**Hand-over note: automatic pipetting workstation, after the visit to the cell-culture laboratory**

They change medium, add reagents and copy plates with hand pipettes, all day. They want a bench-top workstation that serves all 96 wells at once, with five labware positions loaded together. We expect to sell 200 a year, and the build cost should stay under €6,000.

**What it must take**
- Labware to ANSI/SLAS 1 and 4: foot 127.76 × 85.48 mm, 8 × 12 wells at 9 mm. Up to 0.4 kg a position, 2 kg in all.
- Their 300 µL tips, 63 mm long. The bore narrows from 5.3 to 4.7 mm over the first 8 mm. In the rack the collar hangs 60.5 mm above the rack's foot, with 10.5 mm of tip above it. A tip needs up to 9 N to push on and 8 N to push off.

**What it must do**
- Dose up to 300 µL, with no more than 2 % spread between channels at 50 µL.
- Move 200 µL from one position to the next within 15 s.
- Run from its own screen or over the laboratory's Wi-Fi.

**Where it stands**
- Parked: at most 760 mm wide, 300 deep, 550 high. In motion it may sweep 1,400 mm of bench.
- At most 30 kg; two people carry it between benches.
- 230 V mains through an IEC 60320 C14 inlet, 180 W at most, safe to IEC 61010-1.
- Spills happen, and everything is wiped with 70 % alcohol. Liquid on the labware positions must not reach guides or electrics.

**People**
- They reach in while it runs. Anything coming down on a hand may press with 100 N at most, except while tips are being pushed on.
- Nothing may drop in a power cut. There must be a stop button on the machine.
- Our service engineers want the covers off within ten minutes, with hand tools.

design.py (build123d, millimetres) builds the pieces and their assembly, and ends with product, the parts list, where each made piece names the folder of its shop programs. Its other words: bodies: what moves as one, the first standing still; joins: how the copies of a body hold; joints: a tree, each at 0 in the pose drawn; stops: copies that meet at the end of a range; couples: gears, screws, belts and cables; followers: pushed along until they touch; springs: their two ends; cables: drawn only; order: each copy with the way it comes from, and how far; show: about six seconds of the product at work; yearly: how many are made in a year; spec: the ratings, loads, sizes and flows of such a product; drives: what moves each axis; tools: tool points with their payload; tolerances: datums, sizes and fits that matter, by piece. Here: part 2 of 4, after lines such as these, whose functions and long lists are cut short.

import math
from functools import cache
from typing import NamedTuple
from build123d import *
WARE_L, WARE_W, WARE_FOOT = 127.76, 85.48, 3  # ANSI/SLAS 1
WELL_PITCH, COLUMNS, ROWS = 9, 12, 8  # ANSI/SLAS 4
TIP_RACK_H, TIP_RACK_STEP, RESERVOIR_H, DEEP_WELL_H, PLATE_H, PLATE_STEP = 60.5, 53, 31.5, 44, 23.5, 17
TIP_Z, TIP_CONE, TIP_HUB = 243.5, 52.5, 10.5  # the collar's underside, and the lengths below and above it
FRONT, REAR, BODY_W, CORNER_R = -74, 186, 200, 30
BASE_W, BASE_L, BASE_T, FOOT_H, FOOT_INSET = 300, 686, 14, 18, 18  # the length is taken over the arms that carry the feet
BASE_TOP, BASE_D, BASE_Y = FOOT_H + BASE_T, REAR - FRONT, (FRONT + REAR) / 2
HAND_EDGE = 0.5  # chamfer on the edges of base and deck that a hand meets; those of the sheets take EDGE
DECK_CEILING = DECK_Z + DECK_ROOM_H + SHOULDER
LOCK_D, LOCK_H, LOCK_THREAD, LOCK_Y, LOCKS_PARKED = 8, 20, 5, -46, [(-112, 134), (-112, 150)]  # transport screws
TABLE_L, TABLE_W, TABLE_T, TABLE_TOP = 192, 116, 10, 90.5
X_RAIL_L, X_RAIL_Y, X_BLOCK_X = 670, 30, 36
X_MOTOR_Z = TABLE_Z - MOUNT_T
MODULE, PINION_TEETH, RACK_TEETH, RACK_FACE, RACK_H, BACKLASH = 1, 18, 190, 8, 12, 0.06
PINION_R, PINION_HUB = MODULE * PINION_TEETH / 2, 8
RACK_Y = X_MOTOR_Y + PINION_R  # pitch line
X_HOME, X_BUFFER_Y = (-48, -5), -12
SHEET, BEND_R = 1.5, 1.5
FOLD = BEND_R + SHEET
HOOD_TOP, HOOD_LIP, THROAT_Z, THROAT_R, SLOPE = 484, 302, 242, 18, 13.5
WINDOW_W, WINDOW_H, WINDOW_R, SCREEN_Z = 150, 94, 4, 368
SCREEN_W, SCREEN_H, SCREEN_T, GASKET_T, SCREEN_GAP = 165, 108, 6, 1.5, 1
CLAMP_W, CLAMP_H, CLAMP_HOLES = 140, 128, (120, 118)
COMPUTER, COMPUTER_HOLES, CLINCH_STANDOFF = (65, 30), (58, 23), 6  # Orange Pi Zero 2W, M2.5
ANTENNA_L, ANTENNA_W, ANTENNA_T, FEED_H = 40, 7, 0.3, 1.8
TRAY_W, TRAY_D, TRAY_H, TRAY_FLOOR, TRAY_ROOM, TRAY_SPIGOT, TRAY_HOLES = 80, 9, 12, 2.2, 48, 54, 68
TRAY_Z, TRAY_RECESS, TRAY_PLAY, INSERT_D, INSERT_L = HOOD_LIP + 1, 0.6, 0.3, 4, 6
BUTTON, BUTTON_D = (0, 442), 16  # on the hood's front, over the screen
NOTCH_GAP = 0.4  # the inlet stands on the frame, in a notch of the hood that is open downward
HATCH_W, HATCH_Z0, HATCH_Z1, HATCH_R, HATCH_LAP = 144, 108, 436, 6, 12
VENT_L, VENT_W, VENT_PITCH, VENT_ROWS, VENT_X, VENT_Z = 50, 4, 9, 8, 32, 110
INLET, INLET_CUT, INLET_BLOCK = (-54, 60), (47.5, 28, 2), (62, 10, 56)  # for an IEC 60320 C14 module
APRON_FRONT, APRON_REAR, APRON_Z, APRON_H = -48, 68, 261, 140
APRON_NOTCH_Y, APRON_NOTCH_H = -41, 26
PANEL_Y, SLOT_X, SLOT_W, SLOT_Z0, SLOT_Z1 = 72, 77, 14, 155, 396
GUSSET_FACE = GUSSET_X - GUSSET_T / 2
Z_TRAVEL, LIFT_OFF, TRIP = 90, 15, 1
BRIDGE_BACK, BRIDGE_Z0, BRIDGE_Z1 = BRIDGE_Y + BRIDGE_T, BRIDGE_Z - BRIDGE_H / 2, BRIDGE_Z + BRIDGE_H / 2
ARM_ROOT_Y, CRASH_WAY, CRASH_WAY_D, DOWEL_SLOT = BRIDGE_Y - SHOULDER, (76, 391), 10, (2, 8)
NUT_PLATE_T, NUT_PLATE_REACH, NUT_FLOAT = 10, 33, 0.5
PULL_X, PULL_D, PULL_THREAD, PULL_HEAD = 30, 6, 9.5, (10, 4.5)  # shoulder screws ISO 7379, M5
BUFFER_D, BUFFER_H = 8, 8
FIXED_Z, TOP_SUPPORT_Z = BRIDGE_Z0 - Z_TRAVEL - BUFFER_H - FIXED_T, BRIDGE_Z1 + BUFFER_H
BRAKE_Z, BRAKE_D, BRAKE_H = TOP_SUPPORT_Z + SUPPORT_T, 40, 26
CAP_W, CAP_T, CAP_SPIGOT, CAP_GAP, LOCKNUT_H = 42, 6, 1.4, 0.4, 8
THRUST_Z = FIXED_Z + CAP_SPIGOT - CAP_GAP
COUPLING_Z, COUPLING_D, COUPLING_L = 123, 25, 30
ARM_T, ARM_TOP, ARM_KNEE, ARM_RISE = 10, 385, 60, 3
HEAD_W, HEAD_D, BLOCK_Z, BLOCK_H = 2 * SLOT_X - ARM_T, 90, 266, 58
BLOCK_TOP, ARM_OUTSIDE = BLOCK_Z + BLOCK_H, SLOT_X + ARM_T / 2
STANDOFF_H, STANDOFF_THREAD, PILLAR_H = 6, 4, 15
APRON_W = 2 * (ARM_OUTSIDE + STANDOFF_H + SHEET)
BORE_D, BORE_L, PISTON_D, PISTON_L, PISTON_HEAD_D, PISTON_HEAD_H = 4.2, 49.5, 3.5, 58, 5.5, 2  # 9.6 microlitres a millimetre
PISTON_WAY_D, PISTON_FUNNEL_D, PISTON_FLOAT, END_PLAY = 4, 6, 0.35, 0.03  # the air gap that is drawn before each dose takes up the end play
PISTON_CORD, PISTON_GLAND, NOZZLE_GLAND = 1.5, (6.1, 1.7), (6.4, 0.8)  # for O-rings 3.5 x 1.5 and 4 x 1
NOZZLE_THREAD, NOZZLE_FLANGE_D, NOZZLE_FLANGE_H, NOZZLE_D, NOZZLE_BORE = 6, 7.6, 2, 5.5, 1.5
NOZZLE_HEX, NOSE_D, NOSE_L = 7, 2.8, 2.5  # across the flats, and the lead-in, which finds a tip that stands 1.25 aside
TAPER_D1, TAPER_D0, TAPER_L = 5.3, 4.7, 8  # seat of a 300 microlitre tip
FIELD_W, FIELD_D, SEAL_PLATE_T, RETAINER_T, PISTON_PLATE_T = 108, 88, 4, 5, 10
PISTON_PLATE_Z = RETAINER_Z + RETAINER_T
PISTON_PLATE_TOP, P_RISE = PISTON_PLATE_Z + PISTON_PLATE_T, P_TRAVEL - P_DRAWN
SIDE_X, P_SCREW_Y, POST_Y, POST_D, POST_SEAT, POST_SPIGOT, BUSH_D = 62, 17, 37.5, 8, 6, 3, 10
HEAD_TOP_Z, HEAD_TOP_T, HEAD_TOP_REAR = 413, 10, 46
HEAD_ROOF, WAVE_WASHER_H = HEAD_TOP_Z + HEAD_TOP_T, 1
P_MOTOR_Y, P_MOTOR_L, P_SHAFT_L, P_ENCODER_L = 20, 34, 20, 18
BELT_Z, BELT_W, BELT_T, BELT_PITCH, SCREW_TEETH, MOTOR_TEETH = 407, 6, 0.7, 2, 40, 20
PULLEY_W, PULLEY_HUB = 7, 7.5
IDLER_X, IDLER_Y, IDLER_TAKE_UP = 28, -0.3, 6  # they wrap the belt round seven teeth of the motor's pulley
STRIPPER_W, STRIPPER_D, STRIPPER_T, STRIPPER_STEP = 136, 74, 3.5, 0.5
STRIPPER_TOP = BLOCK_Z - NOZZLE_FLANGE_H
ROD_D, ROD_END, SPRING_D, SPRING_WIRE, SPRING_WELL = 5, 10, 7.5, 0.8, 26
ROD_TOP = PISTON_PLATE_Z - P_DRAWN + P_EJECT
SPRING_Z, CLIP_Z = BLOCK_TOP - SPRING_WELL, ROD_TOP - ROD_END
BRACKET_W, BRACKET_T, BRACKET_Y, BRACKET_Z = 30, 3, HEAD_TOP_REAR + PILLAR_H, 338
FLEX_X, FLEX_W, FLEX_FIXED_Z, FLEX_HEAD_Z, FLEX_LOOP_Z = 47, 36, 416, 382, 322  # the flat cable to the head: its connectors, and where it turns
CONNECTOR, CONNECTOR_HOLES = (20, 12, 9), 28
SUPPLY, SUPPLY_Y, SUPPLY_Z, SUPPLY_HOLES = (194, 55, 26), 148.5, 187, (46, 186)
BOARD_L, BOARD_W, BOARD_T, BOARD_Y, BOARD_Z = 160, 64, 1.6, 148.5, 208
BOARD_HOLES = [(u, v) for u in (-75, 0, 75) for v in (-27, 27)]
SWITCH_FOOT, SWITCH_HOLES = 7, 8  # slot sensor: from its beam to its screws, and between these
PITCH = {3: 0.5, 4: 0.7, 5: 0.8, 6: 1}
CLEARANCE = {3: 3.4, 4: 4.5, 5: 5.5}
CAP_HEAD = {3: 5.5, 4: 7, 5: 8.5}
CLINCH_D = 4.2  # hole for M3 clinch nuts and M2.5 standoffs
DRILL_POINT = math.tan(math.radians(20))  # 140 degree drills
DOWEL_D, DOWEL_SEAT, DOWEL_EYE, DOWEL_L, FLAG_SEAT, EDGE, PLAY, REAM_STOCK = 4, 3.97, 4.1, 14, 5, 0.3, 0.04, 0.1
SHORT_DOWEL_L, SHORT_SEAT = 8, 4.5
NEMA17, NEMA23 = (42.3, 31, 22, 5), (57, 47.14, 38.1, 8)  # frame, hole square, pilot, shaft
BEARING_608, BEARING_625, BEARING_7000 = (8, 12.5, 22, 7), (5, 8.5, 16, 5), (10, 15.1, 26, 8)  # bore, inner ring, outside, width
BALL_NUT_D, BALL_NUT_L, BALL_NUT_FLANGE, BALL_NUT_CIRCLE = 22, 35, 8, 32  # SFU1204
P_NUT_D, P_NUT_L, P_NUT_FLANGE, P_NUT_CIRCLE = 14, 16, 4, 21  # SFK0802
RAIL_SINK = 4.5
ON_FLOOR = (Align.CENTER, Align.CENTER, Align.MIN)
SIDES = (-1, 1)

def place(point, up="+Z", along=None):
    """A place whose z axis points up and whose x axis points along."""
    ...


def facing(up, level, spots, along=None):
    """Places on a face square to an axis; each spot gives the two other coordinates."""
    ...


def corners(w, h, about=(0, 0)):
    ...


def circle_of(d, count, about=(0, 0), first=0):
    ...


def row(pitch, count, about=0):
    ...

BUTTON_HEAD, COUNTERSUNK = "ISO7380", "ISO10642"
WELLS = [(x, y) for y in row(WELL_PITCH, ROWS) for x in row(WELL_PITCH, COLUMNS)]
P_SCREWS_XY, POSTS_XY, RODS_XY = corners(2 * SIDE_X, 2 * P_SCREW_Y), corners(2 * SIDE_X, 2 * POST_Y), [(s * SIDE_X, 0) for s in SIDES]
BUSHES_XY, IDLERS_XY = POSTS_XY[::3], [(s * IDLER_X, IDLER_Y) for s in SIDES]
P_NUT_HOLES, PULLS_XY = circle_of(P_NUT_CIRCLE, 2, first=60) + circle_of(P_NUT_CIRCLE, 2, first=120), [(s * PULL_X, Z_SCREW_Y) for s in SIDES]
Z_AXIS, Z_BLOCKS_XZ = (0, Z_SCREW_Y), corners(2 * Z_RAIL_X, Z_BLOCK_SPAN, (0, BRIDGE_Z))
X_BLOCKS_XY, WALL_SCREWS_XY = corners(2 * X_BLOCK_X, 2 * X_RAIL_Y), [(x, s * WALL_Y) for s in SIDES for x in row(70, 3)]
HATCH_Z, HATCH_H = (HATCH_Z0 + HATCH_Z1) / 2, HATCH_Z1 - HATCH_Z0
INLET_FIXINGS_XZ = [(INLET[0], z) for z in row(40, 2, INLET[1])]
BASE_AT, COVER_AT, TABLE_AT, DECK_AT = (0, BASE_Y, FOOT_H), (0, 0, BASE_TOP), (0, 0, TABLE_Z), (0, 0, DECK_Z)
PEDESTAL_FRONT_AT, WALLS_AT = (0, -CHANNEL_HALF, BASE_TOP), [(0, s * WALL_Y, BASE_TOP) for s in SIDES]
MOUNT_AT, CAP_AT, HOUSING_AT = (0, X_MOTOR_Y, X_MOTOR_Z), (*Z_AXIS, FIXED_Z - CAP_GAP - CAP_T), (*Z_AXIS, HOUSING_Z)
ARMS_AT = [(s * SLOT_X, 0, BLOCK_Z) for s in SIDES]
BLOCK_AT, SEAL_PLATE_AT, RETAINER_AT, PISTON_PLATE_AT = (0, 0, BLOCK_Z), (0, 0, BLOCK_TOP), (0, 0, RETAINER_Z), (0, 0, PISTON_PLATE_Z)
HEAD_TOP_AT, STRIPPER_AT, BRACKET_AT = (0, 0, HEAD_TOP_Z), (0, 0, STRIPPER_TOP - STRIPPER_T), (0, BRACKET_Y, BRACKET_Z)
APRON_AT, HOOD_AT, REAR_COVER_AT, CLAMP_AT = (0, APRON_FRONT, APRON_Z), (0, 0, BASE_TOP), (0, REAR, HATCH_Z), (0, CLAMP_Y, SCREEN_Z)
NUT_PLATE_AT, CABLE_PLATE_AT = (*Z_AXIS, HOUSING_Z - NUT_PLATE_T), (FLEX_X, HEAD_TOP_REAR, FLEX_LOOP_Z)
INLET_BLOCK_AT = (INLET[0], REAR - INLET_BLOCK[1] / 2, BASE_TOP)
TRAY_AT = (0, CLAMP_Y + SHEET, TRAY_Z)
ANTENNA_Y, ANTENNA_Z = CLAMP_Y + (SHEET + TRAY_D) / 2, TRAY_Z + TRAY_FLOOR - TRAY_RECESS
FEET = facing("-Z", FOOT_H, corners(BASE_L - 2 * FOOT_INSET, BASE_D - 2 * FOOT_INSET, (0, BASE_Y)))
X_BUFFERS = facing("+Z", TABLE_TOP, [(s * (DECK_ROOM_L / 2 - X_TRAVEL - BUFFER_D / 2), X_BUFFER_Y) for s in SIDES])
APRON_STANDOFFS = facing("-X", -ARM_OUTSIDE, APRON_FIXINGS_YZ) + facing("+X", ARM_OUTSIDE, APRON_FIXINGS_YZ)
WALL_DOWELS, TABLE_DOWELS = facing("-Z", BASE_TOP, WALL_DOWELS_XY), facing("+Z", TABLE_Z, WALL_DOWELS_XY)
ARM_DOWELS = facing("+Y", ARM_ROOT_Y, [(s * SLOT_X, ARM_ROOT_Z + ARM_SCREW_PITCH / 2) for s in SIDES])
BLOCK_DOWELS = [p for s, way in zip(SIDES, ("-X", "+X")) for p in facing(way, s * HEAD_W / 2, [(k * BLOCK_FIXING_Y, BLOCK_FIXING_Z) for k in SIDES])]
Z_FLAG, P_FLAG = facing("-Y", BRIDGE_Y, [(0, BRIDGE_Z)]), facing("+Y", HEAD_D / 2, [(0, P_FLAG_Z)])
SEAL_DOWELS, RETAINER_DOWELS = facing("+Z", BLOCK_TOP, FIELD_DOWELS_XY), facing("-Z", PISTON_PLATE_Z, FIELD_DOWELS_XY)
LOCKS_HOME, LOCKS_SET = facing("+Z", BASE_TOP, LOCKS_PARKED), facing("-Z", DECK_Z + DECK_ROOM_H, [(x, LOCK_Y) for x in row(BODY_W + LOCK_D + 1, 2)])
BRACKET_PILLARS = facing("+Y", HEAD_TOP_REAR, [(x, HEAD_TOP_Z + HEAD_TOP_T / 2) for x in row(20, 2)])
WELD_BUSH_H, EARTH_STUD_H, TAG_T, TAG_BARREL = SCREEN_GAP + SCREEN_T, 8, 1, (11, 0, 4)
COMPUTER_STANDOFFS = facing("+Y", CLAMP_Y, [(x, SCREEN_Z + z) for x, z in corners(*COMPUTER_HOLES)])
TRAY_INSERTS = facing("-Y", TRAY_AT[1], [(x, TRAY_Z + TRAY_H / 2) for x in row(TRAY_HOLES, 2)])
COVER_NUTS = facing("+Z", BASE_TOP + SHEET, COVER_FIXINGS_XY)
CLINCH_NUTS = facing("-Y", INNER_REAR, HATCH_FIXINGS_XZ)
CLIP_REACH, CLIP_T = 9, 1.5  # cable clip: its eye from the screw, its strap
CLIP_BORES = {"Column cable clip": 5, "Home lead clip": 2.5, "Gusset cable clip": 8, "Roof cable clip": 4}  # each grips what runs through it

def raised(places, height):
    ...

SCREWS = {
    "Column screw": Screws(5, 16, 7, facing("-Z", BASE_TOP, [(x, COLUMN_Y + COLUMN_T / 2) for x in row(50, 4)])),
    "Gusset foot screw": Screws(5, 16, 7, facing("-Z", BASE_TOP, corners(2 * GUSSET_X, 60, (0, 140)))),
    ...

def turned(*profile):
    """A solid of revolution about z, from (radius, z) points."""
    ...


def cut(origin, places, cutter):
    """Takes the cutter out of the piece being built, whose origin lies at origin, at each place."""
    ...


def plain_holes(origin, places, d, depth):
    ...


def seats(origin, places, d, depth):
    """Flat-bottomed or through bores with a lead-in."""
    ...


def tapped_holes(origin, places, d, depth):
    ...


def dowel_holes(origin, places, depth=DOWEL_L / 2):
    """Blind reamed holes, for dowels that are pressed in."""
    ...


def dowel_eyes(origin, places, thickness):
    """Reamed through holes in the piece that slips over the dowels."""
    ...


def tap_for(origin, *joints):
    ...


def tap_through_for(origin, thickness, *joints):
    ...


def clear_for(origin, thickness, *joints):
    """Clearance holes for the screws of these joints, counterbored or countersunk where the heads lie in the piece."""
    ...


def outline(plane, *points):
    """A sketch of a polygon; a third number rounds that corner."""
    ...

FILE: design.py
def make_arm():
    at, nose, heel, top = ARMS_AT[1], -HEAD_D / 2, BRIDGE_Z0 - BLOCK_Z, ARM_TOP - BLOCK_Z
    with BuildPart() as part:
        side = outline(Plane.YZ, (nose, ARM_RISE, 3), (-nose, ARM_RISE, 10), (ARM_ROOT_Y, heel), (ARM_ROOT_Y, top), (ARM_KNEE, top, 10), (nose, BLOCK_H, 3))
        extrude(side, amount=ARM_T / 2, both=True)
        clear_for(at, ARM_T, "Block screw")
        dowel_eyes(at, BLOCK_DOWELS, ARM_T)
        dowel_eyes(ARMS_AT[0], BLOCK_DOWELS, ARM_T)  # a lead-in on both faces: the arm serves left and right
        plain_holes(at, APRON_STANDOFFS, 3, ARM_T)
        tap_for(at, "Arm screw")
        dowel_holes(at, ARM_DOWELS)
    return part.part


# ---------------------------------------------------------------- head
def make_cylinder_block():  # squeezed by 13 %, a piston's ring stands as high as its gland, and can't shuttle; the rings go in with PFPE grease
    at = BLOCK_AT
    with BuildPart() as part:
        Box(HEAD_W, HEAD_D, BLOCK_H, align=ON_FLOOR)
        (top_d, top_h), (low_d, low_h), thread = PISTON_GLAND, NOZZLE_GLAND, NOZZLE_THREAD + 1.5
        core, floor = (4 - PITCH[4]) / 2, BLOCK_H - BORE_L
        channel = turned((0, 0), (low_d / 2, 0), (low_d / 2, low_h), (2, low_h), (2, thread), (core, thread), (core, floor - (BORE_D / 2 - core) * DRILL_POINT), (BORE_D / 2, floor),
                         (BORE_D / 2, BLOCK_H - top_h), (top_d / 2, BLOCK_H - top_h), (top_d / 2, BLOCK_H - EDGE), (top_d / 2 + EDGE, BLOCK_H), (0, BLOCK_H))
        cut(at, facing("+Z", BLOCK_Z, WELLS), channel)  # nozzle gland, M4, bore, piston gland and its lead-in
        seats(at, facing("+Z", BLOCK_TOP, P_SCREWS_XY), BEARING_625[2], BEARING_625[3] + WAVE_WASHER_H)  # bearings 625
        seats(at, facing("+Z", BLOCK_TOP, POSTS_XY), POST_D, POST_SEAT)
        clear_for(at, BLOCK_H - POST_SEAT, "Post foot screw")
        seats(at, facing("-Z", BLOCK_Z, RODS_XY), ROD_D, BLOCK_H)
        plain_holes(at, facing("+Z", BLOCK_TOP, RODS_XY), CIRCLIP_D + 1, SPRING_WELL)
        tap_for(at, "Seal plate screw", "Block screw")
        dowel_holes(at, BLOCK_DOWELS)
        dowel_holes(at, SEAL_DOWELS, SHORT_SEAT)
    return part.part


def piston_field(d):
    with BuildSketch() as sketch:
        RectangleRounded(FIELD_W, FIELD_D, 3)
        with Locations(*WELLS):
            Circle(d / 2, mode=Mode.SUBTRACT)
    return sketch.sketch


def make_seal_plate():  # its funnels gather the pistons as the set is lowered
    with BuildPart() as part:
        extrude(piston_field(PISTON_WAY_D), amount=SEAL_PLATE_T)
        cut(SEAL_PLATE_AT, facing("+Z", BLOCK_TOP + SEAL_PLATE_T, WELLS), turned((0, 0), (PISTON_FUNNEL_D / 2, 0), (0, -PISTON_FUNNEL_D / 2)))
        clear_for(SEAL_PLATE_AT, SEAL_PLATE_T, "Seal plate screw")
        dowel_eyes(SEAL_PLATE_AT, SEAL_DOWELS, SEAL_PLATE_T)
    return part.part


def make_piston_retainer():  # it holds the pistons' heads against the piston plate, metal to metal; sideways they float, and each seal centres its own
    with BuildPart() as part:
        extrude(piston_field(PISTON_D + 2 * PISTON_FLOAT), amount=RETAINER_T)
        plain_holes(RETAINER_AT, facing("+Z", PISTON_PLATE_Z, WELLS), PISTON_HEAD_D + 2 * PISTON_FLOAT, PISTON_HEAD_H + END_PLAY)
        tap_through_for(RETAINER_AT, RETAINER_T, "Retainer screw")
        dowel_eyes(RETAINER_AT, RETAINER_DOWELS, RETAINER_T)
    return part.part


def make_piston_plate():
    at = PISTON_PLATE_AT
    with BuildPart() as part:
        with BuildSketch():
            RectangleRounded(HEAD_W - 2, HEAD_D, 3)
        extrude(amount=PISTON_PLATE_T)
        seats(at, facing("+Z", PISTON_PLATE_TOP, POSTS_XY), BUSH_D, PISTON_PLATE_T)
        seats(at, facing("+Z", PISTON_PLATE_TOP, P_SCREWS_XY), P_NUT_D + 0.5, PISTON_PLATE_T)  # each nut is tightened where its screw, standing in the setting jig, puts it
        clear_for(at, PISTON_PLATE_T, "Retainer screw")
        tap_for(at, "P nut screw")
        dowel_holes(at, P_FLAG, FLAG_SEAT)
        dowel_holes(at, RETAINER_DOWELS, SHORT_SEAT)
    return part.part


def make_head_top_plate():
    at = HEAD_TOP_AT
    with BuildPart() as part:
        with BuildSketch():
            RectangleRounded(HEAD_W + 4, 2 * HEAD_TOP_REAR, 3)
            with Locations(*IDLERS_XY):  # the idlers slide here to tension the belt
                SlotCenterToCenter(IDLER_TAKE_UP, CLEARANCE[4], rotation=90, mode=Mode.SUBTRACT)
        extrude(amount=HEAD_TOP_T)
        seats(at, facing("-Z", HEAD_TOP_Z, P_SCREWS_XY), BEARING_625[2], BEARING_625[3])  # bearings 625
        plain_holes(at, facing("-Z", HEAD_TOP_Z, P_SCREWS_XY), BEARING_625[2] - 4, HEAD_TOP_T)
        seats(at, facing("-Z", HEAD_TOP_Z, POSTS_XY), POST_D, POST_SPIGOT)
        seats(at, facing("+Z", HEAD_ROOF, [(0, P_MOTOR_Y)]), NEMA17[2], HEAD_TOP_T)  # NEMA 17 pilot
        clear_for(at, HEAD_TOP_T - POST_SPIGOT, "Post top screw")
        clear_for(at, HEAD_TOP_T, "P motor screw")
        tapped_holes(at, BRACKET_PILLARS + SCREWS["Cable plate screw"].places, 3, 7)
    return part.part


def piston_profile(stock=0):
    """From the tip to the top of the head, which is the origin; the tip is coned to pass the seal."""
    r, head, under = PISTON_D / 2 + stock, PISTON_HEAD_D / 2, -PISTON_HEAD_H - stock
    return (0, -PISTON_L), (r - 0.3, -PISTON_L), (r, 0.8 - PISTON_L), (r, under), (head, under), (head, stock - EDGE), (head - EDGE, stock), (0, stock)


def make_piston():
    with BuildPart() as part:
        with BuildSketch(Plane.XZ):
            Polygon(*piston_profile(), align=None)
        revolve(axis=Axis.Z)
    return part.part


NOZZLE_SHOULDER = TIP_Z + TIP_HUB - BLOCK_Z
NOZZLE_END, NOZZLE_RELIEF_D, NOZZLE_RELIEF_W = NOZZLE_SHOULDER - TAPER_L, 3.1, 1.2
BAND_W, BAND_RELIEF = 1, 0.1


def nozzle_seat():
    """Radius and height from the nozzle's end: the lead-in, a band that seals the tip and one that steadies it. So narrow, they sink into the tip's wall."""
    def on_taper(h, under=0):
        return (TAPER_D0 + (TAPER_D1 - TAPER_D0) * h / TAPER_L) / 2 - under, h

    low, high = NOSE_L + BAND_W, TAPER_L - BAND_W
    return [(NOSE_D / 2, 0), on_taper(NOSE_L), on_taper(low), on_taper(low + 0.5, BAND_RELIEF), on_taper(high - 0.5, BAND_RELIEF), on_taper(high), on_taper(TAPER_L),
            (NOZZLE_D / 2, TAPER_L + 1)]


def make_nozzle():
    bore, flange, relief = NOZZLE_BORE / 2, NOZZLE_FLANGE_D / 2, NOZZLE_RELIEF_D / 2
    with BuildPart() as part:
        with BuildSketch(Plane.XZ):  # tip seat, shank, sealing flange, relief, M4
            Polygon((bore, NOZZLE_END), *[(r, NOZZLE_END + h) for r, h in nozzle_seat()],
                    (NOZZLE_D / 2, -NOZZLE_FLANGE_H), (flange, -NOZZLE_FLANGE_H), (flange, 0), (relief, 0), (relief, NOZZLE_RELIEF_W),
                    (2, NOZZLE_RELIEF_W), (2, NOZZLE_THREAD - 0.5), (1.5, NOZZLE_THREAD), (bore, NOZZLE_THREAD), align=None)
        revolve(axis=Axis.Z)
        with BuildSketch():  # flats for a thin-walled socket
            Circle(NOZZLE_FLANGE_D)
            RegularPolygon(NOZZLE_HEX / 2, 6, major_radius=False, mode=Mode.SUBTRACT)
        extrude(amount=-NOZZLE_FLANGE_H, mode=Mode.SUBTRACT)
    return part.part


POST_Z = BLOCK_TOP - POST_SEAT
POST_L, ROD_L = HEAD_TOP_Z + POST_SPIGOT - POST_Z, ROD_TOP - STRIPPER_TOP
BUSH_L, BUSH_COLLAR_D, BUSH_BORE, BUSH_PRESS = HEAD_TOP_Z - PISTON_PLATE_Z - P_RISE, 12, 8.1, 0.06
BUSH_NECK_D, BUSH_NECK_L = 10.5, 12  # the neck rises past the flanges of the screw's pulley
BARB_D, BARB_L, BARB_LAND = 10.4, 2.5, 0.5
STUD_COLLAR_D, STUD_COLLAR_H, STUD_FLATS, STUD_D, STUD_L = 11, 3, 9, BEARING_608[0] - PLAY, 9
SPACER_BORE, SPACER_H = 8.2, HEAD_TOP_Z - BELT_Z - BEARING_608[3] / 2
CIRCLIP_D, CLIP_GROOVE_D, CLIP_GROOVE_W = 9, 4, 0.75  # for DIN 6799 4


def make_post():
    with BuildPart() as part:
        Cylinder((POST_D - PLAY) / 2, POST_L, align=ON_FLOOR)
        chamfer(part.edges().filter_by(GeomType.CIRCLE), EDGE)
        tap_for((*POSTS_XY[0], POST_Z), "Post foot screw", "Post top screw")
    return part.part


def make_stripper_rod():
    with BuildPart() as part:
        Cylinder((ROD_D - 2 * PLAY) / 2, ROD_L, align=ON_FLOOR)
        chamfer(part.edges().filter_by(GeomType.CIRCLE), EDGE)
        with BuildSketch(Plane.XY.offset(ROD_L - ROD_END)):
            Circle(ROD_D)
            Circle(CLIP_GROOVE_D / 2, mode=Mode.SUBTRACT)
        extrude(amount=CLIP_GROOVE_W, mode=Mode.SUBTRACT)
        tap_for((*RODS_XY[0], STRIPPER_TOP), "Stripper screw")
    return part.part


def make_guide_bush():  # a barb keeps it in the piston plate; its upper end is the plate's top stop
    bore, seat, collar = BUSH_BORE / 2, (BUSH_D + BUSH_PRESS) / 2, BUSH_COLLAR_D / 2
    neck, collar_top = BUSH_NECK_D / 2, BUSH_L - BUSH_NECK_L
    with BuildPart() as part:
        with BuildSketch(Plane.XZ):
            Polygon((bore, -BARB_L), (seat - EDGE, -BARB_L), (BARB_D / 2, -BARB_LAND), (BARB_D / 2, 0), (seat, 0),
                    (seat, PISTON_PLATE_T), (collar, PISTON_PLATE_T), (collar, collar_top), (neck, collar_top), (neck, BUSH_L), (bore, BUSH_L), align=None)
        revolve(axis=Axis.Z)
    return part.part


def make_idler_stud():  # tapped M4 through; its collar clamps a bearing 608 against the spacer
    r, collar = STUD_D / 2, STUD_COLLAR_D / 2
    with BuildPart() as part:
        with BuildSketch(Plane.XZ):
            Polygon((2, -STUD_COLLAR_H), (collar, -STUD_COLLAR_H), (collar, 0), (r, 0), (r, STUD_L - 1), (r - EDGE, STUD_L), (2, STUD_L), align=None)
        revolve(axis=Axis.Z)
        with BuildSketch():  # flats: a spanner holds it, and draws the belt tight, while its screw is done up
            Circle(STUD_COLLAR_D)
            Rectangle(STUD_FLATS, 3 * STUD_COLLAR_D, mode=Mode.SUBTRACT)
        extrude(amount=-STUD_COLLAR_H, mode=Mode.SUBTRACT)
    return part.part


def make_idler_spacer():
    return ring(SPACER_BORE, STUD_COLLAR_D, SPACER_H)


def make_stripper():  # its six levels free the tips two columns at a time, from the middle outward
    with BuildPart() as part:
        with BuildSketch():
            RectangleRounded(STRIPPER_W, STRIPPER_D, 6)
        extrude(amount=STRIPPER_T)
        for level in range(1, COLUMNS // 2):
            with BuildSketch():
                Rectangle((COLUMNS - 2 * level) * WELL_PITCH, STRIPPER_D)
            extrude(amount=-level * STRIPPER_STEP)
        plain_holes(STRIPPER_AT, facing("+Z", STRIPPER_TOP, WELLS), NOZZLE_D + 0.5, 2 * STRIPPER_T)
        clear_for(STRIPPER_AT, STRIPPER_T, "Stripper screw")
    return part.part


def make_stripper_spring():
    return ring(SPRING_D - 2 * SPRING_WIRE, SPRING_D, CLIP_Z - SPRING_Z)


def hanging_plate(at, width, held_by, carries):
    """A plate that hangs from the rear edge of the head's top plate."""
    with BuildPart() as part:
        with BuildSketch(Plane.XZ):
            RectangleRounded(width, HEAD_ROOF - at[2], 3, align=(Align.CENTER, Align.MIN))
        extrude(amount=-BRACKET_T)
        clear_for(at, BRACKET_T, held_by)
        tap_through_for(at, BRACKET_T, carries)
    return part.part


def make_switch_bracket():
    return hanging_plate(BRACKET_AT, BRACKET_W, "Switch bracket screw", "P switch screw")


def make_cable_plate():  # the head's flat cable rolls between it and the column panel
    return hanging_plate(CABLE_PLATE_AT, FLEX_W, "Cable plate screw", "Head connector screw")


def make_apron():
    depth = APRON_REAR - APRON_FRONT
    with BuildPart() as part:
        for inset, mode in ((0, Mode.ADD), (SHEET, Mode.SUBTRACT)):
            half, r = APRON_W / 2 - inset, FOLD - inset
            extrude(outline(Plane.XY, (-half, inset, r), (half, inset, r), (half, depth), (-half, depth)), amount=APRON_H, mode=mode)
        with Locations((0, APRON_NOTCH_Y - APRON_FRONT, 0)):  # behind the side panels, its sides stay a finger's room above the next nest's tips
            Box(APRON_W, depth, APRON_NOTCH_H, align=(Align.CENTER, Align.MIN, Align.MIN), mode=Mode.SUBTRACT)
        clear_for(APRON_AT, SHEET, "Apron screw")
    return part.part


# ---------------------------------------------------------------- hood
INLET_NOTCH = (INLET_BLOCK[0] + 2 * NOTCH_GAP, 2 * (INLET_BLOCK[2] + NOTCH_GAP), 1)  # centred on the hood's lower edge


def make_hood():
    """One strip: the front with the screen, the top, and the back down to the base."""
    with BuildPart() as part:
        for inset, mode in ((0, Mode.ADD), (SHEET, Mode.SUBTRACT)):
            front, rear, top, r = FRONT + inset, REAR - inset, HOOD_TOP - BASE_TOP - inset, CORNER_R - inset
            extrude(outline(Plane.YZ, (front, 0), (rear, 0), (rear, top, r), (front, top, r)), amount=BODY_W / 2 - SHEET, both=True, mode=mode)
        with BuildSketch(Plane.XZ.offset(-FRONT)):
            Rectangle(BODY_W, HOOD_LIP - BASE_TOP, align=(Align.CENTER, Align.MIN))
            with Locations((0, SCREEN_Z - BASE_TOP)):
                RectangleRounded(WINDOW_W, WINDOW_H, WINDOW_R)
        extrude(amount=-SHEET, mode=Mode.SUBTRACT)
        with BuildSketch(Plane.XZ.offset(-REAR)):  # service hatch, and the notch for the inlet block
            with Locations((0, HATCH_Z - BASE_TOP)):
                RectangleRounded(HATCH_W, HATCH_H, HATCH_R)
            with Locations((INLET[0], 0)):
                RectangleRounded(*INLET_NOTCH)
        extrude(amount=SHEET, mode=Mode.SUBTRACT)
        lip = part.faces().filter_by(Plane.XY).sort_by(Axis.Y)[0].edges().filter_by(Axis.X)
        foot = part.edges().filter_by(Plane.XZ).filter_by_position(Axis.Z, -1, INLET_NOTCH[1])
        window_and_hatch = [edge for face in part.faces() for rim in face.inner_wires() for edge in rim.edges()]
        chamfer([*lip, *foot, *window_and_hatch], EDGE)
        plain_holes(HOOD_AT, CLINCH_NUTS, CLINCH_D, SHEET)
        plain_holes(HOOD_AT, facing("-Y", FRONT, [BUTTON]), BUTTON_D + 0.4, SHEET)
        clear_for(HOOD_AT, SHEET, "Hood screw")
    return part.part


def side_panel_outline():
    top, throat = HOOD_TOP - BASE_TOP, THROAT_Z - BASE_TOP
    chin = throat + (PANEL_Y - FRONT) * math.tan(math.radians(SLOPE))
    return outline(Plane.YZ, (PANEL_Y, 0), (REAR, 0), (REAR, top, CORNER_R), (FRONT, top, CORNER_R), (FRONT, chin, CORNER_R), (PANEL_Y, throat, THROAT_R))


def make_side_panel():  # one piece serves both sides
    with BuildPart() as part:
        extrude(side_panel_outline(), amount=SHEET)
        chamfer(part.edges().filter_by(Plane.YZ), EDGE)
    return part.part


def make_inlet_block():
    with BuildPart() as part:
        Box(*INLET_BLOCK, align=ON_FLOOR)
        with BuildSketch(Plane.XZ):
            with Locations((0, INLET[1] - BASE_TOP)):
                RectangleRounded(*INLET_CUT)
        extrude(amount=INLET_BLOCK[1], both=True, mode=Mode.SUBTRACT)
        tap_for(INLET_BLOCK_AT, "Inlet screw", "Inlet block screw")
    return part.part


def make_rear_cover():
    with BuildPart() as part:
        with BuildSketch(Plane.XZ):
            RectangleRounded(HATCH_W + 2 * HATCH_LAP, HATCH_H + HATCH_LAP, HATCH_R)
            with Locations(*corners(2 * VENT_X, 2 * VENT_Z)), GridLocations(0, VENT_PITCH, 1, VENT_ROWS):
                SlotOverall(VENT_L, VENT_W, mode=Mode.SUBTRACT)
        extrude(amount=-SHEET)
        chamfer(part.edges().filter_by(Plane.XZ), EDGE)
        clear_for(REAR_COVER_AT, SHEET, "Rear cover screw")
    return part.part


FLAT_CABLE_DROP = 32

def make_screen_clamp():
    with BuildPart() as part:
        with BuildSketch(Plane.XZ):
            RectangleRounded(CLAMP_W, CLAMP_H, 5)
            with Locations((0, -FLAT_CABLE_DROP)):
                SlotOverall(COMPUTER[0], 8, mode=Mode.SUBTRACT)
            with Locations((0, TRAY_Z - SCREEN_Z)):  # the notch locates the antenna's tray, and keeps the metal away from the antenna
                Rectangle(TRAY_SPIGOT + 2 * TRAY_PLAY, TRAY_H + TRAY_PLAY, align=(Align.CENTER, Align.MIN), mode=Mode.SUBTRACT)
        extrude(amount=-SHEET)
        clear_for(CLAMP_AT, SHEET, "Screen clamp screw", "Tray screw")
        plain_holes(CLAMP_AT, raised(COMPUTER_STANDOFFS, SHEET), CLINCH_D, SHEET)
    return part.part


def make_antenna_tray():
    # The hood shuts the computer in with metal, so its antenna lies in the hood's open underside, midway between lip and apron.
    # The tray's plastic floor is its window, and keeps splashes and fingers off it
    with BuildPart() as part:
        with BuildSketch() as plan:
            Rectangle(TRAY_W, TRAY_D, align=(Align.CENTER, Align.MIN))
            fillet(plan.vertices().group_by(Axis.Y)[-1], 3)
            Rectangle(TRAY_SPIGOT, SHEET, align=(Align.CENTER, Align.MAX))
            chamfer(plan.vertices().group_by(Axis.Y)[0], HAND_EDGE)
        extrude(amount=TRAY_H)
        with Locations((0, ANTENNA_Y - TRAY_AT[1], TRAY_FLOOR)):
            Box(TRAY_ROOM, TRAY_D + SHEET, TRAY_H, align=ON_FLOOR, mode=Mode.SUBTRACT)
            Box(ANTENNA_L + 2 * TRAY_PLAY, ANTENNA_W + 2 * TRAY_PLAY, 2 * TRAY_RECESS, mode=Mode.SUBTRACT)
        seats(TRAY_AT, TRAY_INSERTS, INSERT_D, INSERT_L + 1)
    return part.part


def make_screen_gasket():  # the screen squeezes it by a third
    with BuildPart() as part:
        with BuildSketch(Plane.XZ):
            RectangleRounded(SCREEN_W, SCREEN_H, 2)
            RectangleRounded(WINDOW_W + 1, WINDOW_H + 1, WINDOW_R, mode=Mode.SUBTRACT)
        extrude(amount=-GASKET_T)
    return part.part


# ---------------------------------------------------------------- bought: fasteners and bearings
def ring(bore, outside, height):
    with BuildPart() as part:
        with BuildSketch():
            Circle(outside / 2)
            Circle(bore / 2, mode=Mode.SUBTRACT)
        extrude(amount=height)
    return part.part


@cache
def make_screw(kind, d, length):
    r = d / 2
    if kind == COUNTERSUNK:
        head, key = ((r, -0.62 * d), (1.12 * d, 0), (0, 0)), 0.65 * d
    elif kind == BUTTON_HEAD:
        head, key = ((r, 0), (0.95 * d, 0), (0.95 * d, 0.1 * d), (0.75 * d, 0.35 * d), (0.42 * d, 0.55 * d), (0, 0.55 * d)), 0.65 * d
    else:
        head, key = ((r, 0), (CAP_HEAD[d] / 2, 0), (CAP_HEAD[d] / 2, d), (0, d)), 0.8 * d
    with BuildPart() as part:
        add(turned((0, -length), (0.76 * r, -length), (r, 0.12 * d - length), *head))
        with BuildSketch(Plane.XY.offset(head[-1][1])):
            RegularPolygon(key / 2, 6, major_radius=False)
        extrude(amount=-0.4 * d, mode=Mode.SUBTRACT)
    return part.part


SET_SCREW_L, FLAT = 4, 0.5  # on the motors' shafts, M3 set screws bear on flats of this depth


def make_set_screw():
    return turned((0, -SET_SCREW_L), (1.1, -SET_SCREW_L), (1.5, 0.4 - SET_SCREW_L), (1.5, 0), (0, 0))


def make_dowel(length=DOWEL_L):
    r = DOWEL_D / 2
    return turned((0, 0), (r - 0.4, 0), (r, 0.4), (r, length - 0.4), (r - 0.4, length), (0, length))


PULL_L = NUT_PLATE_T + LIFT_OFF


def make_shoulder_screw():  # z = 0 where its shoulder seats
    r, head, top = PULL_D / 2, PULL_HEAD[0] / 2, PULL_L + PULL_HEAD[1]
    with BuildPart() as part:
        add(turned((0, -PULL_THREAD), (1.9, -PULL_THREAD), (2.5, 0.6 - PULL_THREAD), (2.5, 0), (r, 0), (r, PULL_L), (head, PULL_L), (head, top), (0, top)))
        with BuildSketch(Plane.XY.offset(top)):
            RegularPolygon(1.5, 6, major_radius=False)
        extrude(amount=-2.5, mode=Mode.SUBTRACT)
    return part.part


def make_transport_screw():  # its knurl is left off
    r = LOCK_D / 2
    return turned((0, -LOCK_THREAD), (1.5, -LOCK_THREAD), (2, 0.5 - LOCK_THREAD), (2, 0), (r, 0), (r, LOCK_H - 0.5), (r - 0.5, LOCK_H), (0, LOCK_H))


def make_circlip():
    with BuildPart() as part:
        with BuildSketch():
            Circle(CIRCLIP_D / 2)
            Circle(CLIP_GROOVE_D / 2, mode=Mode.SUBTRACT)
            Rectangle(CIRCLIP_D, 0.85 * CLIP_GROOVE_D, align=(Align.MIN, Align.CENTER), mode=Mode.SUBTRACT)
        extrude(amount=CLIP_GROOVE_W - 0.05)
    return part.part


def make_standoff(height=STANDOFF_H, depth=STANDOFF_THREAD):
    with BuildPart() as part:
        with BuildSketch():
            RegularPolygon(2.75, 6, major_radius=False)
        extrude(amount=height)
        with BuildSketch():
            Circle(1.5)
        extrude(amount=-6)
        with Locations((0, 0, height)):
            Hole(1.5, depth)
    return part.part


def make_weld_stud(d, height):
    return turned((0, 0), (3, 0), (3, height), (d / 2, height), (d / 2, 1), (0, 1))


def make_clinch_nut():
    return turned((1.5, -0.9), (2.1, -0.9), (2.1, 0), (3.15, 0), (3.15, 1.5), (1.5, 1.5))


def make_insert():  # its knurl is left off
    return turned((1.5, -INSERT_L), (INSERT_D / 2, -INSERT_L), (INSERT_D / 2, 0), (1.5, 0))


def make_foot():
    with BuildPart() as part:
        revolve(outline(Plane.XZ, (0, -8), (3, -8), (3, 0), (15, 0), (11.5, FOOT_H, 1.5), (0, FOOT_H)), Axis.Z)
    return part.part


def make_buffer():
    return turned((0, -5), (1.5, -5), (1.5, 0), (BUFFER_D / 2, 0), (BUFFER_D / 2, BUFFER_H), (0, BUFFER_H))


def raceway(r, width, play):
    """Where the two rings meet."""
    return (r, width), (r, 0.6 * width - play), (r - 0.5, 0.6 * width - play), (r - 0.5, 0.4 * width + play), (r, 0.4 * width + play), (r, 0)


def inner_ring(bearing):
    bore, race, _, width = bearing
    return turned((bore / 2, 0), (bore / 2, width), *raceway(race / 2, width, 0))


def outer_ring(bearing):
    _, race, outside, width = bearing
    return turned((outside / 2, 0), (outside / 2, width), *raceway(race / 2 + 0.02, width, 0.02))


# ---------------------------------------------------------------- bought: guides and drives
def rail_section(guide, play=0):
    with BuildSketch(Plane.YZ) as sketch:
        Rectangle(guide.rail_w + 2 * play, guide.rail_h + play, align=(Align.CENTER, Align.MIN))
        with Locations(*[(s * guide.rail_w / 2, guide.rail_h - 2.5) for s in SIDES]):
            Rectangle(2 - 2 * play, 2 - 2 * play, mode=Mode.SUBTRACT)
    return sketch.sketch


def make_rail(guide, length):
    with BuildPart() as part:
        extrude(rail_section(guide), amount=length / 2, both=True)
        with Locations(*[(x, 0, guide.rail_h) for x in row(guide.pitch, round(length / guide.pitch))]):
            CounterBoreHole(1.75, 3, RAIL_SINK)
    return part.part


def make_guide_block(guide):
    with BuildPart() as part:
        with Locations((0, 0, guide.gap)):
            Box(guide.block_l - 13, guide.block_w, guide.height - guide.gap, align=ON_FLOOR)
            Box(guide.block_l, guide.block_w - 1, guide.height - guide.gap - 0.5, align=ON_FLOOR)  # end caps and wipers
        extrude(rail_section(guide, 0.02), amount=guide.block_l, both=True, mode=Mode.SUBTRACT)
        with Locations(*[(x, y, guide.height) for x, y in corners(guide.holes, guide.holes)]):
            Hole(1.5, 4)
    return part.part


PLUG_OUT, PLUG_UP = 6, 5  # a motor's sockets: how far they stand out, and how far the motor's own is from the end of its case


def make_stepper(nema, length, encoder=0):
    """The case, with its face at z = 0 and its sockets toward +x."""
    frame, square, pilot, shaft = nema
    with BuildPart() as part:
        for top, depth, corner in ((0, 8, 3), (-8, length - 18, 5), (10 - length, 10, 3), (-length, encoder, 6)):  # end bell, stack, end bell, encoder
            if depth:
                with BuildSketch(Plane.XY.offset(top)) as section:
                    Rectangle(frame, frame)
                    chamfer(section.vertices(), corner)
                extrude(amount=-depth)
        Cylinder((pilot - PLAY) / 2, 2, align=ON_FLOOR)
        with Locations(*[(frame / 2, 0, PLUG_UP - end) for end in {length, length + encoder * 0.5}]):
            Box(2 * PLUG_OUT, 14, 6)
        add(turned((0, 8 - length), (0.3 * frame, 8 - length), (0.3 * frame, -8), (shaft / 2 + 0.02, -8), (shaft / 2 + 0.02, 2), (0, 2)), mode=Mode.SUBTRACT)
        with Locations(*corners(square, square)):
            Hole(*((1.5, 4.5) if nema == NEMA17 else (2.55, 5)))
        if nema == NEMA23:
            with BuildSketch(Plane.XY.offset(-5)):
                with Locations(*corners(frame, frame)):
                    RectangleRounded(20, 20, 4.5)
            extrude(amount=-length - encoder, mode=Mode.SUBTRACT)
    return part.part


def make_rotor(nema, length, shaft_l):
    drum, r = 0.3 * nema[0] - 0.2, nema[3] / 2
    with BuildPart() as part:
        add(turned((0, 8.05 - length), (drum, 8.05 - length), (drum, -8.05), (r, -8.05), (r, shaft_l - EDGE), (r - EDGE, shaft_l), (0, shaft_l)))
        with Locations((r, 0, 4)):
            Box(2 * FLAT, 2 * r, shaft_l, align=ON_FLOOR, mode=Mode.SUBTRACT)
    return part.part


def set_screw_hole(z, reach):
    with BuildSketch(Plane.YZ) as hole:
        with Locations((0, z)):
            Circle(1.5)
    extrude(hole.sketch, amount=reach, mode=Mode.SUBTRACT)


def make_pinion():
    """Involute teeth from z = 0 up, one of them toward +x; the hub is below."""
    pressure = math.radians(20)
    base, root, tip = PINION_R * math.cos(pressure), PINION_R - 1.25 * MODULE, PINION_R + MODULE

    def flank(k, side, r):
        roll = math.acos(min(base / r, 1))
        half = (math.pi * MODULE / 2 - BACKLASH) / (2 * PINION_R) + math.tan(pressure) - pressure - math.tan(roll) + roll
        angle = 2 * math.pi * k / PINION_TEETH + side * half
        return r * math.cos(angle), r * math.sin(angle)

    with BuildPart() as part:
        with BuildSketch():
            with BuildLine():
                for k in range(PINION_TEETH):
                    for side in SIDES:
                        ThreePointArc(*[flank(k, side, r) for r in (base, PINION_R + 0.2, tip)])
                    Line(flank(k, -1, tip), flank(k, 1, tip))
                    Polyline(flank(k, 1, base), flank(k, 1, root), flank(k + 1, -1, root), flank(k + 1, -1, base))
            make_face()
        extrude(amount=RACK_FACE)
        with BuildSketch():
            Circle(7)
        extrude(amount=-PINION_HUB)
        Hole(NEMA17[3] / 2)
        set_screw_hole(-PINION_HUB / 2, 7)
    return part.part


def make_rack():
    """Its pitch line is the x axis; the teeth point to -y, with a gap at x = 0."""
    pitch, lean = math.pi * MODULE, math.tan(math.radians(20))
    half, root = RACK_TEETH * pitch / 2, 1.25 * MODULE
    teeth = [(x + s * (pitch / 4 + y * lean), y) for x in row(pitch, RACK_TEETH) for s, y in ((-1, root), (-1, -MODULE), (1, -MODULE), (1, root))]
    with BuildPart() as part:
        with BuildSketch():
            Polygon((-half, root), *teeth, (half, root), (half, RACK_H - MODULE), (-half, RACK_H - MODULE), align=None)
        extrude(amount=-RACK_FACE)
        clear_for((0, RACK_Y, DECK_CEILING), RACK_FACE, "Rack screw")
    return part.part


Z_SCREW_END, Z_SHOULDER, LOCKNUT_Z = COUPLING_Z + COUPLING_L - 12, THRUST_Z + 2 * BEARING_7000[3], THRUST_Z - LOCKNUT_H


def make_ball_screw():
    """Coupling end, M10 x 1 and journal, ball track, upper journal with a flat for the brake; z = 0 at the thrust shoulder."""
    low, step, high, end = (z - Z_SHOULDER for z in (Z_SCREW_END, LOCKNUT_Z - 2, TOP_SUPPORT_Z, BRAKE_Z + BRAKE_H - 6))
    with BuildPart() as part:
        add(turned((0, low), (3.5, low), (4, low + 0.5), (4, step), (5, step), (5, 0), (6, 0), (6, high), (4, high), (4, end - 0.5), (3.5, end), (0, end)))
        with Locations((4, 0, BRAKE_Z - Z_SHOULDER)):
            Box(2 * FLAT, 8, BRAKE_H, align=ON_FLOOR, mode=Mode.SUBTRACT)
    return part.part


def make_ball_nut():
    with BuildPart() as part:
        with BuildSketch():
            Circle(21)
            Rectangle(42, 30, mode=Mode.INTERSECT)
            with Locations(*circle_of(BALL_NUT_CIRCLE, 4, first=45), *circle_of(BALL_NUT_CIRCLE, 2)):
                Circle(2.25, mode=Mode.SUBTRACT)
        extrude(amount=-BALL_NUT_FLANGE)
        Cylinder((BALL_NUT_D - PLAY) / 2, BALL_NUT_L - BALL_NUT_FLANGE, align=ON_FLOOR)
        Hole(6.05)
    return part.part


def make_locknut():
    with BuildPart() as part:
        Box(16, 16, LOCKNUT_H - 2, align=ON_FLOOR)
        Cylinder(9.5, LOCKNUT_H, align=ON_FLOOR, mode=Mode.INTERSECT)
        Cylinder(7.25, LOCKNUT_H, align=ON_FLOOR)
        Hole(5)
    return part.part


def make_coupling():  # its slits and clamp screws are left off
    r, hub = COUPLING_D / 2, 11
    return turned((4, 0), (r, 0), (r, hub), (r - 2, hub), (r - 2, COUPLING_L - hub), (r, COUPLING_L - hub), (r, COUPLING_L), (4, COUPLING_L))


def make_brake():
    r = BRAKE_D / 2
    with BuildPart() as part:
        add(turned((7, 0), (28, 0), (28, 3), (r, 3), (r, BRAKE_H), (7, BRAKE_H), (7, 7.2), (17.5, 7.2), (17.5, 3.8), (7, 3.8)))
        clear_for((*Z_AXIS, BRAKE_Z), 3, "Brake screw")
    return part.part


def make_brake_disc():
    with BuildPart() as part:
        add(turned((0, 2), (6.5, 2), (6.5, 4), (17, 4), (17, 7), (6.5, 7), (6.5, 14), (0, 14)))
        with BuildSketch():
            Circle(4)
            with Locations((4, 0)):
                Rectangle(2 * FLAT, 8, mode=Mode.SUBTRACT)
        extrude(amount=BRAKE_H, mode=Mode.SUBTRACT)
    return part.part


SET_SCREW_Z = (PULLEY_W + PULLEY_HUB + 1) / 2  # from the belt's middle


def make_p_screw():
    """An 8 x 2 ball track and a plain land for the pulley, between two journals for bearings 625."""
    length, journal, r = HEAD_TOP_Z - BLOCK_TOP, BEARING_625[3], BEARING_625[0] / 2
    return turned((0, -journal), (r - EDGE, -journal), (r, EDGE - journal), (r, 0), (4, 0), (4, length), (r, length),
                  (r, length + journal - EDGE), (r - EDGE, length + journal), (0, length + journal))


def make_p_nut():
    with BuildPart() as part:
        with BuildSketch():
            Circle(13.5)
            Rectangle(18, 27, mode=Mode.INTERSECT)
            with Locations(*P_NUT_HOLES):
                Circle(1.7, mode=Mode.SUBTRACT)
        extrude(amount=P_NUT_FLANGE)
        with BuildSketch():
            Circle(P_NUT_D / 2)
        extrude(amount=P_NUT_FLANGE - P_NUT_L)
        Hole(4.05)
    return part.part


def pulley_radius(teeth):
    """Over the teeth: a GT2 belt's cords run 0.254 further out."""
    return teeth * BELT_PITCH / (2 * math.pi) - 0.254


def make_pulley(teeth, bore, hub_d, flanged):
    """z = 0 is the belt's middle; the hub is below."""
    r = pulley_radius(teeth)
    with BuildPart() as part:
        with BuildSketch():
            Circle(r)
            with PolarLocations(r - 0.2, teeth):
                Circle(0.56, mode=Mode.SUBTRACT)
        extrude(amount=PULLEY_W / 2, both=True)
        with BuildSketch(Plane.XY.offset(-PULLEY_W / 2)):
            Circle(hub_d / 2)
        extrude(amount=-PULLEY_HUB)
        if flanged:
            with Locations(*[(0, 0, s * (PULLEY_W + 1) / 2) for s in SIDES]):
                Cylinder(r + 2, 1)
        Hole(bore / 2)
        set_screw_hole(-SET_SCREW_Z, hub_d / 2)
    return part.part


def belt_face(out):
    """All that lies within the belt's toothed side, or, further out, within its back. A wheel behind the belt has a negative radius."""
    big, small, idler = pulley_radius(SCREW_TEETH), pulley_radius(MOTOR_TEETH), -BEARING_608[2] / 2 - BELT_T
    front_left, rear_left, front_right, rear_right = P_SCREWS_XY
    wheels = [(Vector(c), r + out) for c, r in ((front_left, big), (front_right, big), (rear_right, big), (IDLERS_XY[1], idler),
                                                ((0, P_MOTOR_Y), small), (IDLERS_XY[0], idler), (rear_left, big))]
    spans = []
    for (a, ra), (b, rb) in zip(wheels, wheels[1:] + wheels[:1]):
        normal = (b - a).normalized().rotate(Axis.Z, -math.degrees(math.acos((ra - rb) / (b - a).length)))
        spans.append((a + normal * ra, b + normal * rb))
    with BuildSketch() as sketch:
        with BuildLine():
            for (start, end), (onward, _) in zip(spans, spans[1:] + spans[:1]):
                Line(start, end)
                TangentArc(end, onward, tangent=end - start)
        make_face()
    return sketch.sketch


def make_belt():  # its teeth are left off
    with BuildPart() as part:
        extrude(belt_face(BELT_T), amount=BELT_W / 2, both=True)
        extrude(belt_face(0), amount=BELT_W / 2, both=True, mode=Mode.SUBTRACT)
    return part.part


# ---------------------------------------------------------------- bought: electrics
def make_slot_switch():  # the flag passes along x
    with BuildPart() as part:
        Box(6, 13.4, 12, align=ON_FLOOR)
        with Locations((0, 0, 3)):
            Box(6, 6, 9, align=ON_FLOOR, mode=Mode.SUBTRACT)
        with BuildSketch():
            with Locations((SWITCH_FOOT, 0)):
                Rectangle(8, 13.4)
                with GridLocations(0, SWITCH_HOLES, 1, 2):
                    Circle(1.7, mode=Mode.SUBTRACT)
        extrude(amount=2)
    return part.part


def make_power_supply():
    length, width, height = SUPPLY
    with BuildPart() as part:
        with BuildSketch():
            Rectangle(length, width)
            with Locations(*corners(*SUPPLY_HOLES[::-1])):
                Circle(1.75, mode=Mode.SUBTRACT)
        extrude(amount=2)
        Box(length - 30, width, height, align=ON_FLOOR)
        Box(length - 6, 32, 16, align=ON_FLOOR)  # covered terminals: mains at -x, 24 V at +x
    return part.part


INLET_DEPTH = 24


def make_mains_inlet():
    with BuildPart() as part:
        with BuildSketch():
            RectangleRounded(56, 48, 8)
            with Locations(*[(0, z - INLET[1]) for _, z in INLET_FIXINGS_XZ]):
                Circle(1.75, mode=Mode.SUBTRACT)
        extrude(amount=2)
        with BuildSketch():
            RectangleRounded(INLET_CUT[0] - 0.6, INLET_CUT[1] - 0.6, 1.5)
        extrude(amount=-INLET_DEPTH)
        with BuildSketch(Plane.XY.offset(2)) as mouth:
            with Locations((-10, 0)):
                Rectangle(24, 16)
            chamfer(mouth.vertices().group_by(Axis.Y)[0], 4)
        extrude(amount=-16, mode=Mode.SUBTRACT)
        with Locations((-17, 2, -14), (-10, -2, -14), (-3, 2, -14)):  # pins
            Box(2, 4, 13, align=ON_FLOOR)
        with Locations((16, 0, 2)):  # rocker
            Box(11, 20, 3, align=ON_FLOOR)
    return part.part


BUTTON_L = 28


def make_stop_button():  # its mushroom head latches when it is pushed
    r, head = BUTTON_D / 2, 14.5
    return turned((0, -BUTTON_L), (r - 1.5, -BUTTON_L), (r - 1.5, -12), (r, -12), (r, 0), (9.5, 0), (9.5, 2), (7, 2), (7, 8), (head, 8), (head, 12), (11, 16), (0, 16))


def make_button_nut():
    with BuildPart() as part:
        with BuildSketch():
            RegularPolygon(9.5, 6, major_radius=False)
            Circle(BUTTON_D / 2, mode=Mode.SUBTRACT)
        extrude(amount=3)
    return part.part


def make_touchscreen():
    with BuildPart() as part:
        with BuildSketch(Plane.XZ):
            RectangleRounded(SCREEN_W, SCREEN_H, 2)
        extrude(amount=-SCREEN_T)
    return part.part


HDMI_X, USB_X, HEADER_H, UFL_Y, UFL_H = -20.1, (8.9, 21.5), 5.5, -12.5, 2.5


def make_display_computer():
    with BuildPart() as part:
        with BuildSketch():
            RectangleRounded(*COMPUTER, 3)
            with Locations(*corners(*COMPUTER_HOLES)):
                Circle(1.375, mode=Mode.SUBTRACT)
        extrude(amount=BOARD_T)
        for x, y, size in ((-5, -1, (15, 15, 1.2)), (12, -1, (12, 12, 1.6)), (-25, 2, (12, 12, 1.4)), (30.5, 0, (4, 16, 1.2)), (HDMI_X, -11.8, (11.2, 7.6, 3.4)),
                           *[(x, -12.3, (9, 7.4, 3.2)) for x in USB_X], (0, 15.5, (51, 13, HEADER_H)), (0, UFL_Y, (3, 3, UFL_H))):
            with Locations((x, y, BOARD_T)):  # processor, radio, card slot, expansion socket, mini HDMI, two USB-C, right-angle header, U.FL socket
                Box(*size, align=ON_FLOOR)
    return part.part


def make_antenna():  # a flexible strip, with its lead soldered on in the middle
    with BuildPart() as part:
        Box(ANTENNA_L, ANTENNA_W, ANTENNA_T, align=ON_FLOOR)
        Box(5, 3, FEED_H, align=ON_FLOOR)
    return part.part


def make_motion_board():
    with BuildPart() as part:
        with BuildSketch():
            Rectangle(BOARD_L, BOARD_W)
            with Locations(*BOARD_HOLES):
                Circle(1.6, mode=Mode.SUBTRACT)
        extrude(amount=BOARD_T)
    return part.part


def clip_eye(name):
    return CLIP_REACH, CLIP_T + CLIP_BORES[name] / 2


def make_cable_clip(name):
    with BuildPart() as part:
        with BuildSketch(Plane.XZ):
            with Locations((-4, 0)):
                Rectangle(CLIP_REACH + 4, CLIP_T, align=Align.MIN)
            with Locations(clip_eye(name)):
                Circle(CLIP_BORES[name] / 2 + CLIP_T - 0.2)
                Circle(CLIP_BORES[name] / 2, mode=Mode.SUBTRACT)
        extrude(amount=4, both=True)
        Hole(1.7)
    return part.part


def make_flex_connector():  # the flat cable latches into one long side, the leads' keyed plugs into the three others
    with BuildPart() as part:
        with BuildSketch():
            RectangleRounded(FLEX_W, CONNECTOR[1], 2)
            with GridLocations(CONNECTOR_HOLES, 0, 2, 1):
                Circle(1.7, mode=Mode.SUBTRACT)
        extrude(amount=2)
        Box(*CONNECTOR, align=ON_FLOOR)
    return part.part


def make_earth_tag():
    with BuildPart() as part:
        with BuildSketch():
            Circle(4)
            Rectangle(14, 4, align=(Align.MIN, Align.CENTER))
            Circle(2.15, mode=Mode.SUBTRACT)
        extrude(amount=TAG_T)
        with Locations(TAG_BARREL[:2]):
            Box(6, 6, TAG_BARREL[2], align=ON_FLOOR)
    return part.part


def make_o_ring(bore, cord):
    with BuildPart() as part:
        Torus((bore + cord) / 2, cord / 2)
    return part.part


# ---------------------------------------------------------------- bought: tips and labware
def make_tip():
    """z = 0 is the underside of the collar that it hangs by in the rack."""
    return turned((0.25, -TIP_CONE), (0.5, -TIP_CONE), (2.2, -22), (3, 0), (3.8, 0), (3.8, 1.5), (3.1, 1.5), (3.4, TIP_HUB),
                  (TAPER_D1 / 2, TIP_HUB), (TAPER_D0 / 2, TIP_HUB - TAPER_L), (1.8, -22))


def labware_body(*tiers):
    """The SLAS foot, and on it tiers of (inset, height)."""
    with BuildPart() as part:
        for inset, height in ((0, WARE_FOOT), *tiers):
            with BuildSketch():
                RectangleRounded(WARE_L - 2 * inset, WARE_W - 2 * inset, 3)
            extrude(amount=height)
    return part.part


def make_tip_rack():
    with BuildPart() as part:
        add(labware_body((1.8, TIP_RACK_STEP), (3, TIP_RACK_H)))
        Box(WARE_L - 9, WARE_W - 9, TIP_RACK_H - 3, align=ON_FLOOR, mode=Mode.SUBTRACT)
        with Locations(*WELLS):
            Hole(3.3)
    return part.part


def make_reservoir():
    with BuildPart() as part:
        add(labware_body((2.5, RESERVOIR_H)))
        with BuildSketch(Plane.XY.offset(1.5)):
            RectangleRounded(108, 77, 2)
        extrude(amount=RESERVOIR_H, mode=Mode.SUBTRACT)
        with GridLocations(115.5, 0, 2, 1):  # the ends are hollow from below
            Box(5, 76, RESERVOIR_H - 1.5, align=ON_FLOOR, mode=Mode.SUBTRACT)
    return part.part


def make_deep_well_plate():
    with BuildPart() as part:
        add(labware_body((2.5, DEEP_WELL_H)))
        with BuildSketch(Plane.XY.offset(2)):
            with Locations(*WELLS):
                Rectangle(8.2, 8.2)
        extrude(amount=DEEP_WELL_H, mode=Mode.SUBTRACT)
        extrude(skirt_hollow(), amount=DEEP_WELL_H - 1.5, mode=Mode.SUBTRACT)
    return part.part


def make_microplate():
    with BuildPart() as part:
        add(labware_body((1, PLATE_STEP), (2.5, PLATE_H)))
        with BuildSketch(Plane.XY.offset(3)):
            with Locations(*WELLS):
                Circle(3.8)
        extrude(amount=PLATE_H, mode=Mode.SUBTRACT)
        extrude(skirt_hollow(), amount=PLATE_H - 1.5, mode=Mode.SUBTRACT)
    return part.part


def skirt_hollow():
    with BuildSketch() as sketch:
        RectangleRounded(WARE_L - 7.5, WARE_W - 7.5, 2)
        Rectangle(COLUMNS * WELL_PITCH + 1, ROWS * WELL_PITCH + 1, mode=Mode.SUBTRACT)
    return sketch.sketch


# ---------------------------------------------------------------- where each copy stands
def standing(*points):
    return [Pos(p) for p in points]


def at_height(z, spots):
    return facing("+Z", z, spots)


X_MOTOR = place(MOUNT_AT)
X_ROTOR = place(MOUNT_AT, along="+Y")
PINION = X_ROTOR * Pos(0, 0, DECK_CEILING - 1 - RACK_FACE - X_MOTOR_Z)
P_MOTOR = place((0, P_MOTOR_Y, HEAD_ROOF), "-Z")
MOTOR_PULLEY = place((0, P_MOTOR_Y, BELT_Z), "-Z")
P_SCREWS = [place((x, y, BLOCK_TOP), along="+X" if x > 0 else "-X") for x, y in P_SCREWS_XY]
SCREW_PULLEYS = raised(P_SCREWS, BELT_Z - BLOCK_TOP)
THRUST_BEARINGS = standing((*Z_AXIS, THRUST_Z + BEARING_7000[3]), (*Z_AXIS, THRUST_Z))
LOWER_BEARINGS, UPPER_BEARINGS = at_height(BLOCK_TOP - BEARING_625[3], P_SCREWS_XY), at_height(HEAD_TOP_Z, P_SCREWS_XY)
IDLERS = at_height(BELT_Z - BEARING_608[3] / 2, IDLERS_XY)
BOARD = place((GUSSET_FACE - STANDOFF_H, BOARD_Y, BOARD_Z), "-X", "+Z")


def on_shaft(wheel, shaft_d, z, flat=FLAT):
    return wheel * place((shaft_d / 2 - flat + SET_SCREW_L, 0, z), "+X")


AT = {
    "Base plate": standing(BASE_AT), "Foot": FEET, "Transport screw": LOCKS_HOME,
    "Pedestal cover": standing(COVER_AT), "Cover clinch nut": COVER_NUTS, "Pedestal front": standing(PEDESTAL_FRONT_AT),
    "Pedestal wall": standing(*WALLS_AT), "Pedestal top": standing(TABLE_AT), "Wall dowel": raised(WALL_DOWELS + TABLE_DOWELS, -DOWEL_L / 2),
    "X motor plate": standing(MOUNT_AT), "X motor": [X_MOTOR], "X rotor": [X_ROTOR], "Pinion": [PINION], "Pinion set screw": [on_shaft(PINION, NEMA17[3], -PINION_HUB / 2)],
    "X block": facing("-Z", DECK_CEILING, X_BLOCKS_XY), "X buffer": X_BUFFERS, "X home switch": at_height(TABLE_TOP, [X_HOME]),
    "Deck": standing(DECK_AT), "X rail": facing("-Z", DECK_CEILING, [(0, s * X_RAIL_Y) for s in SIDES]),
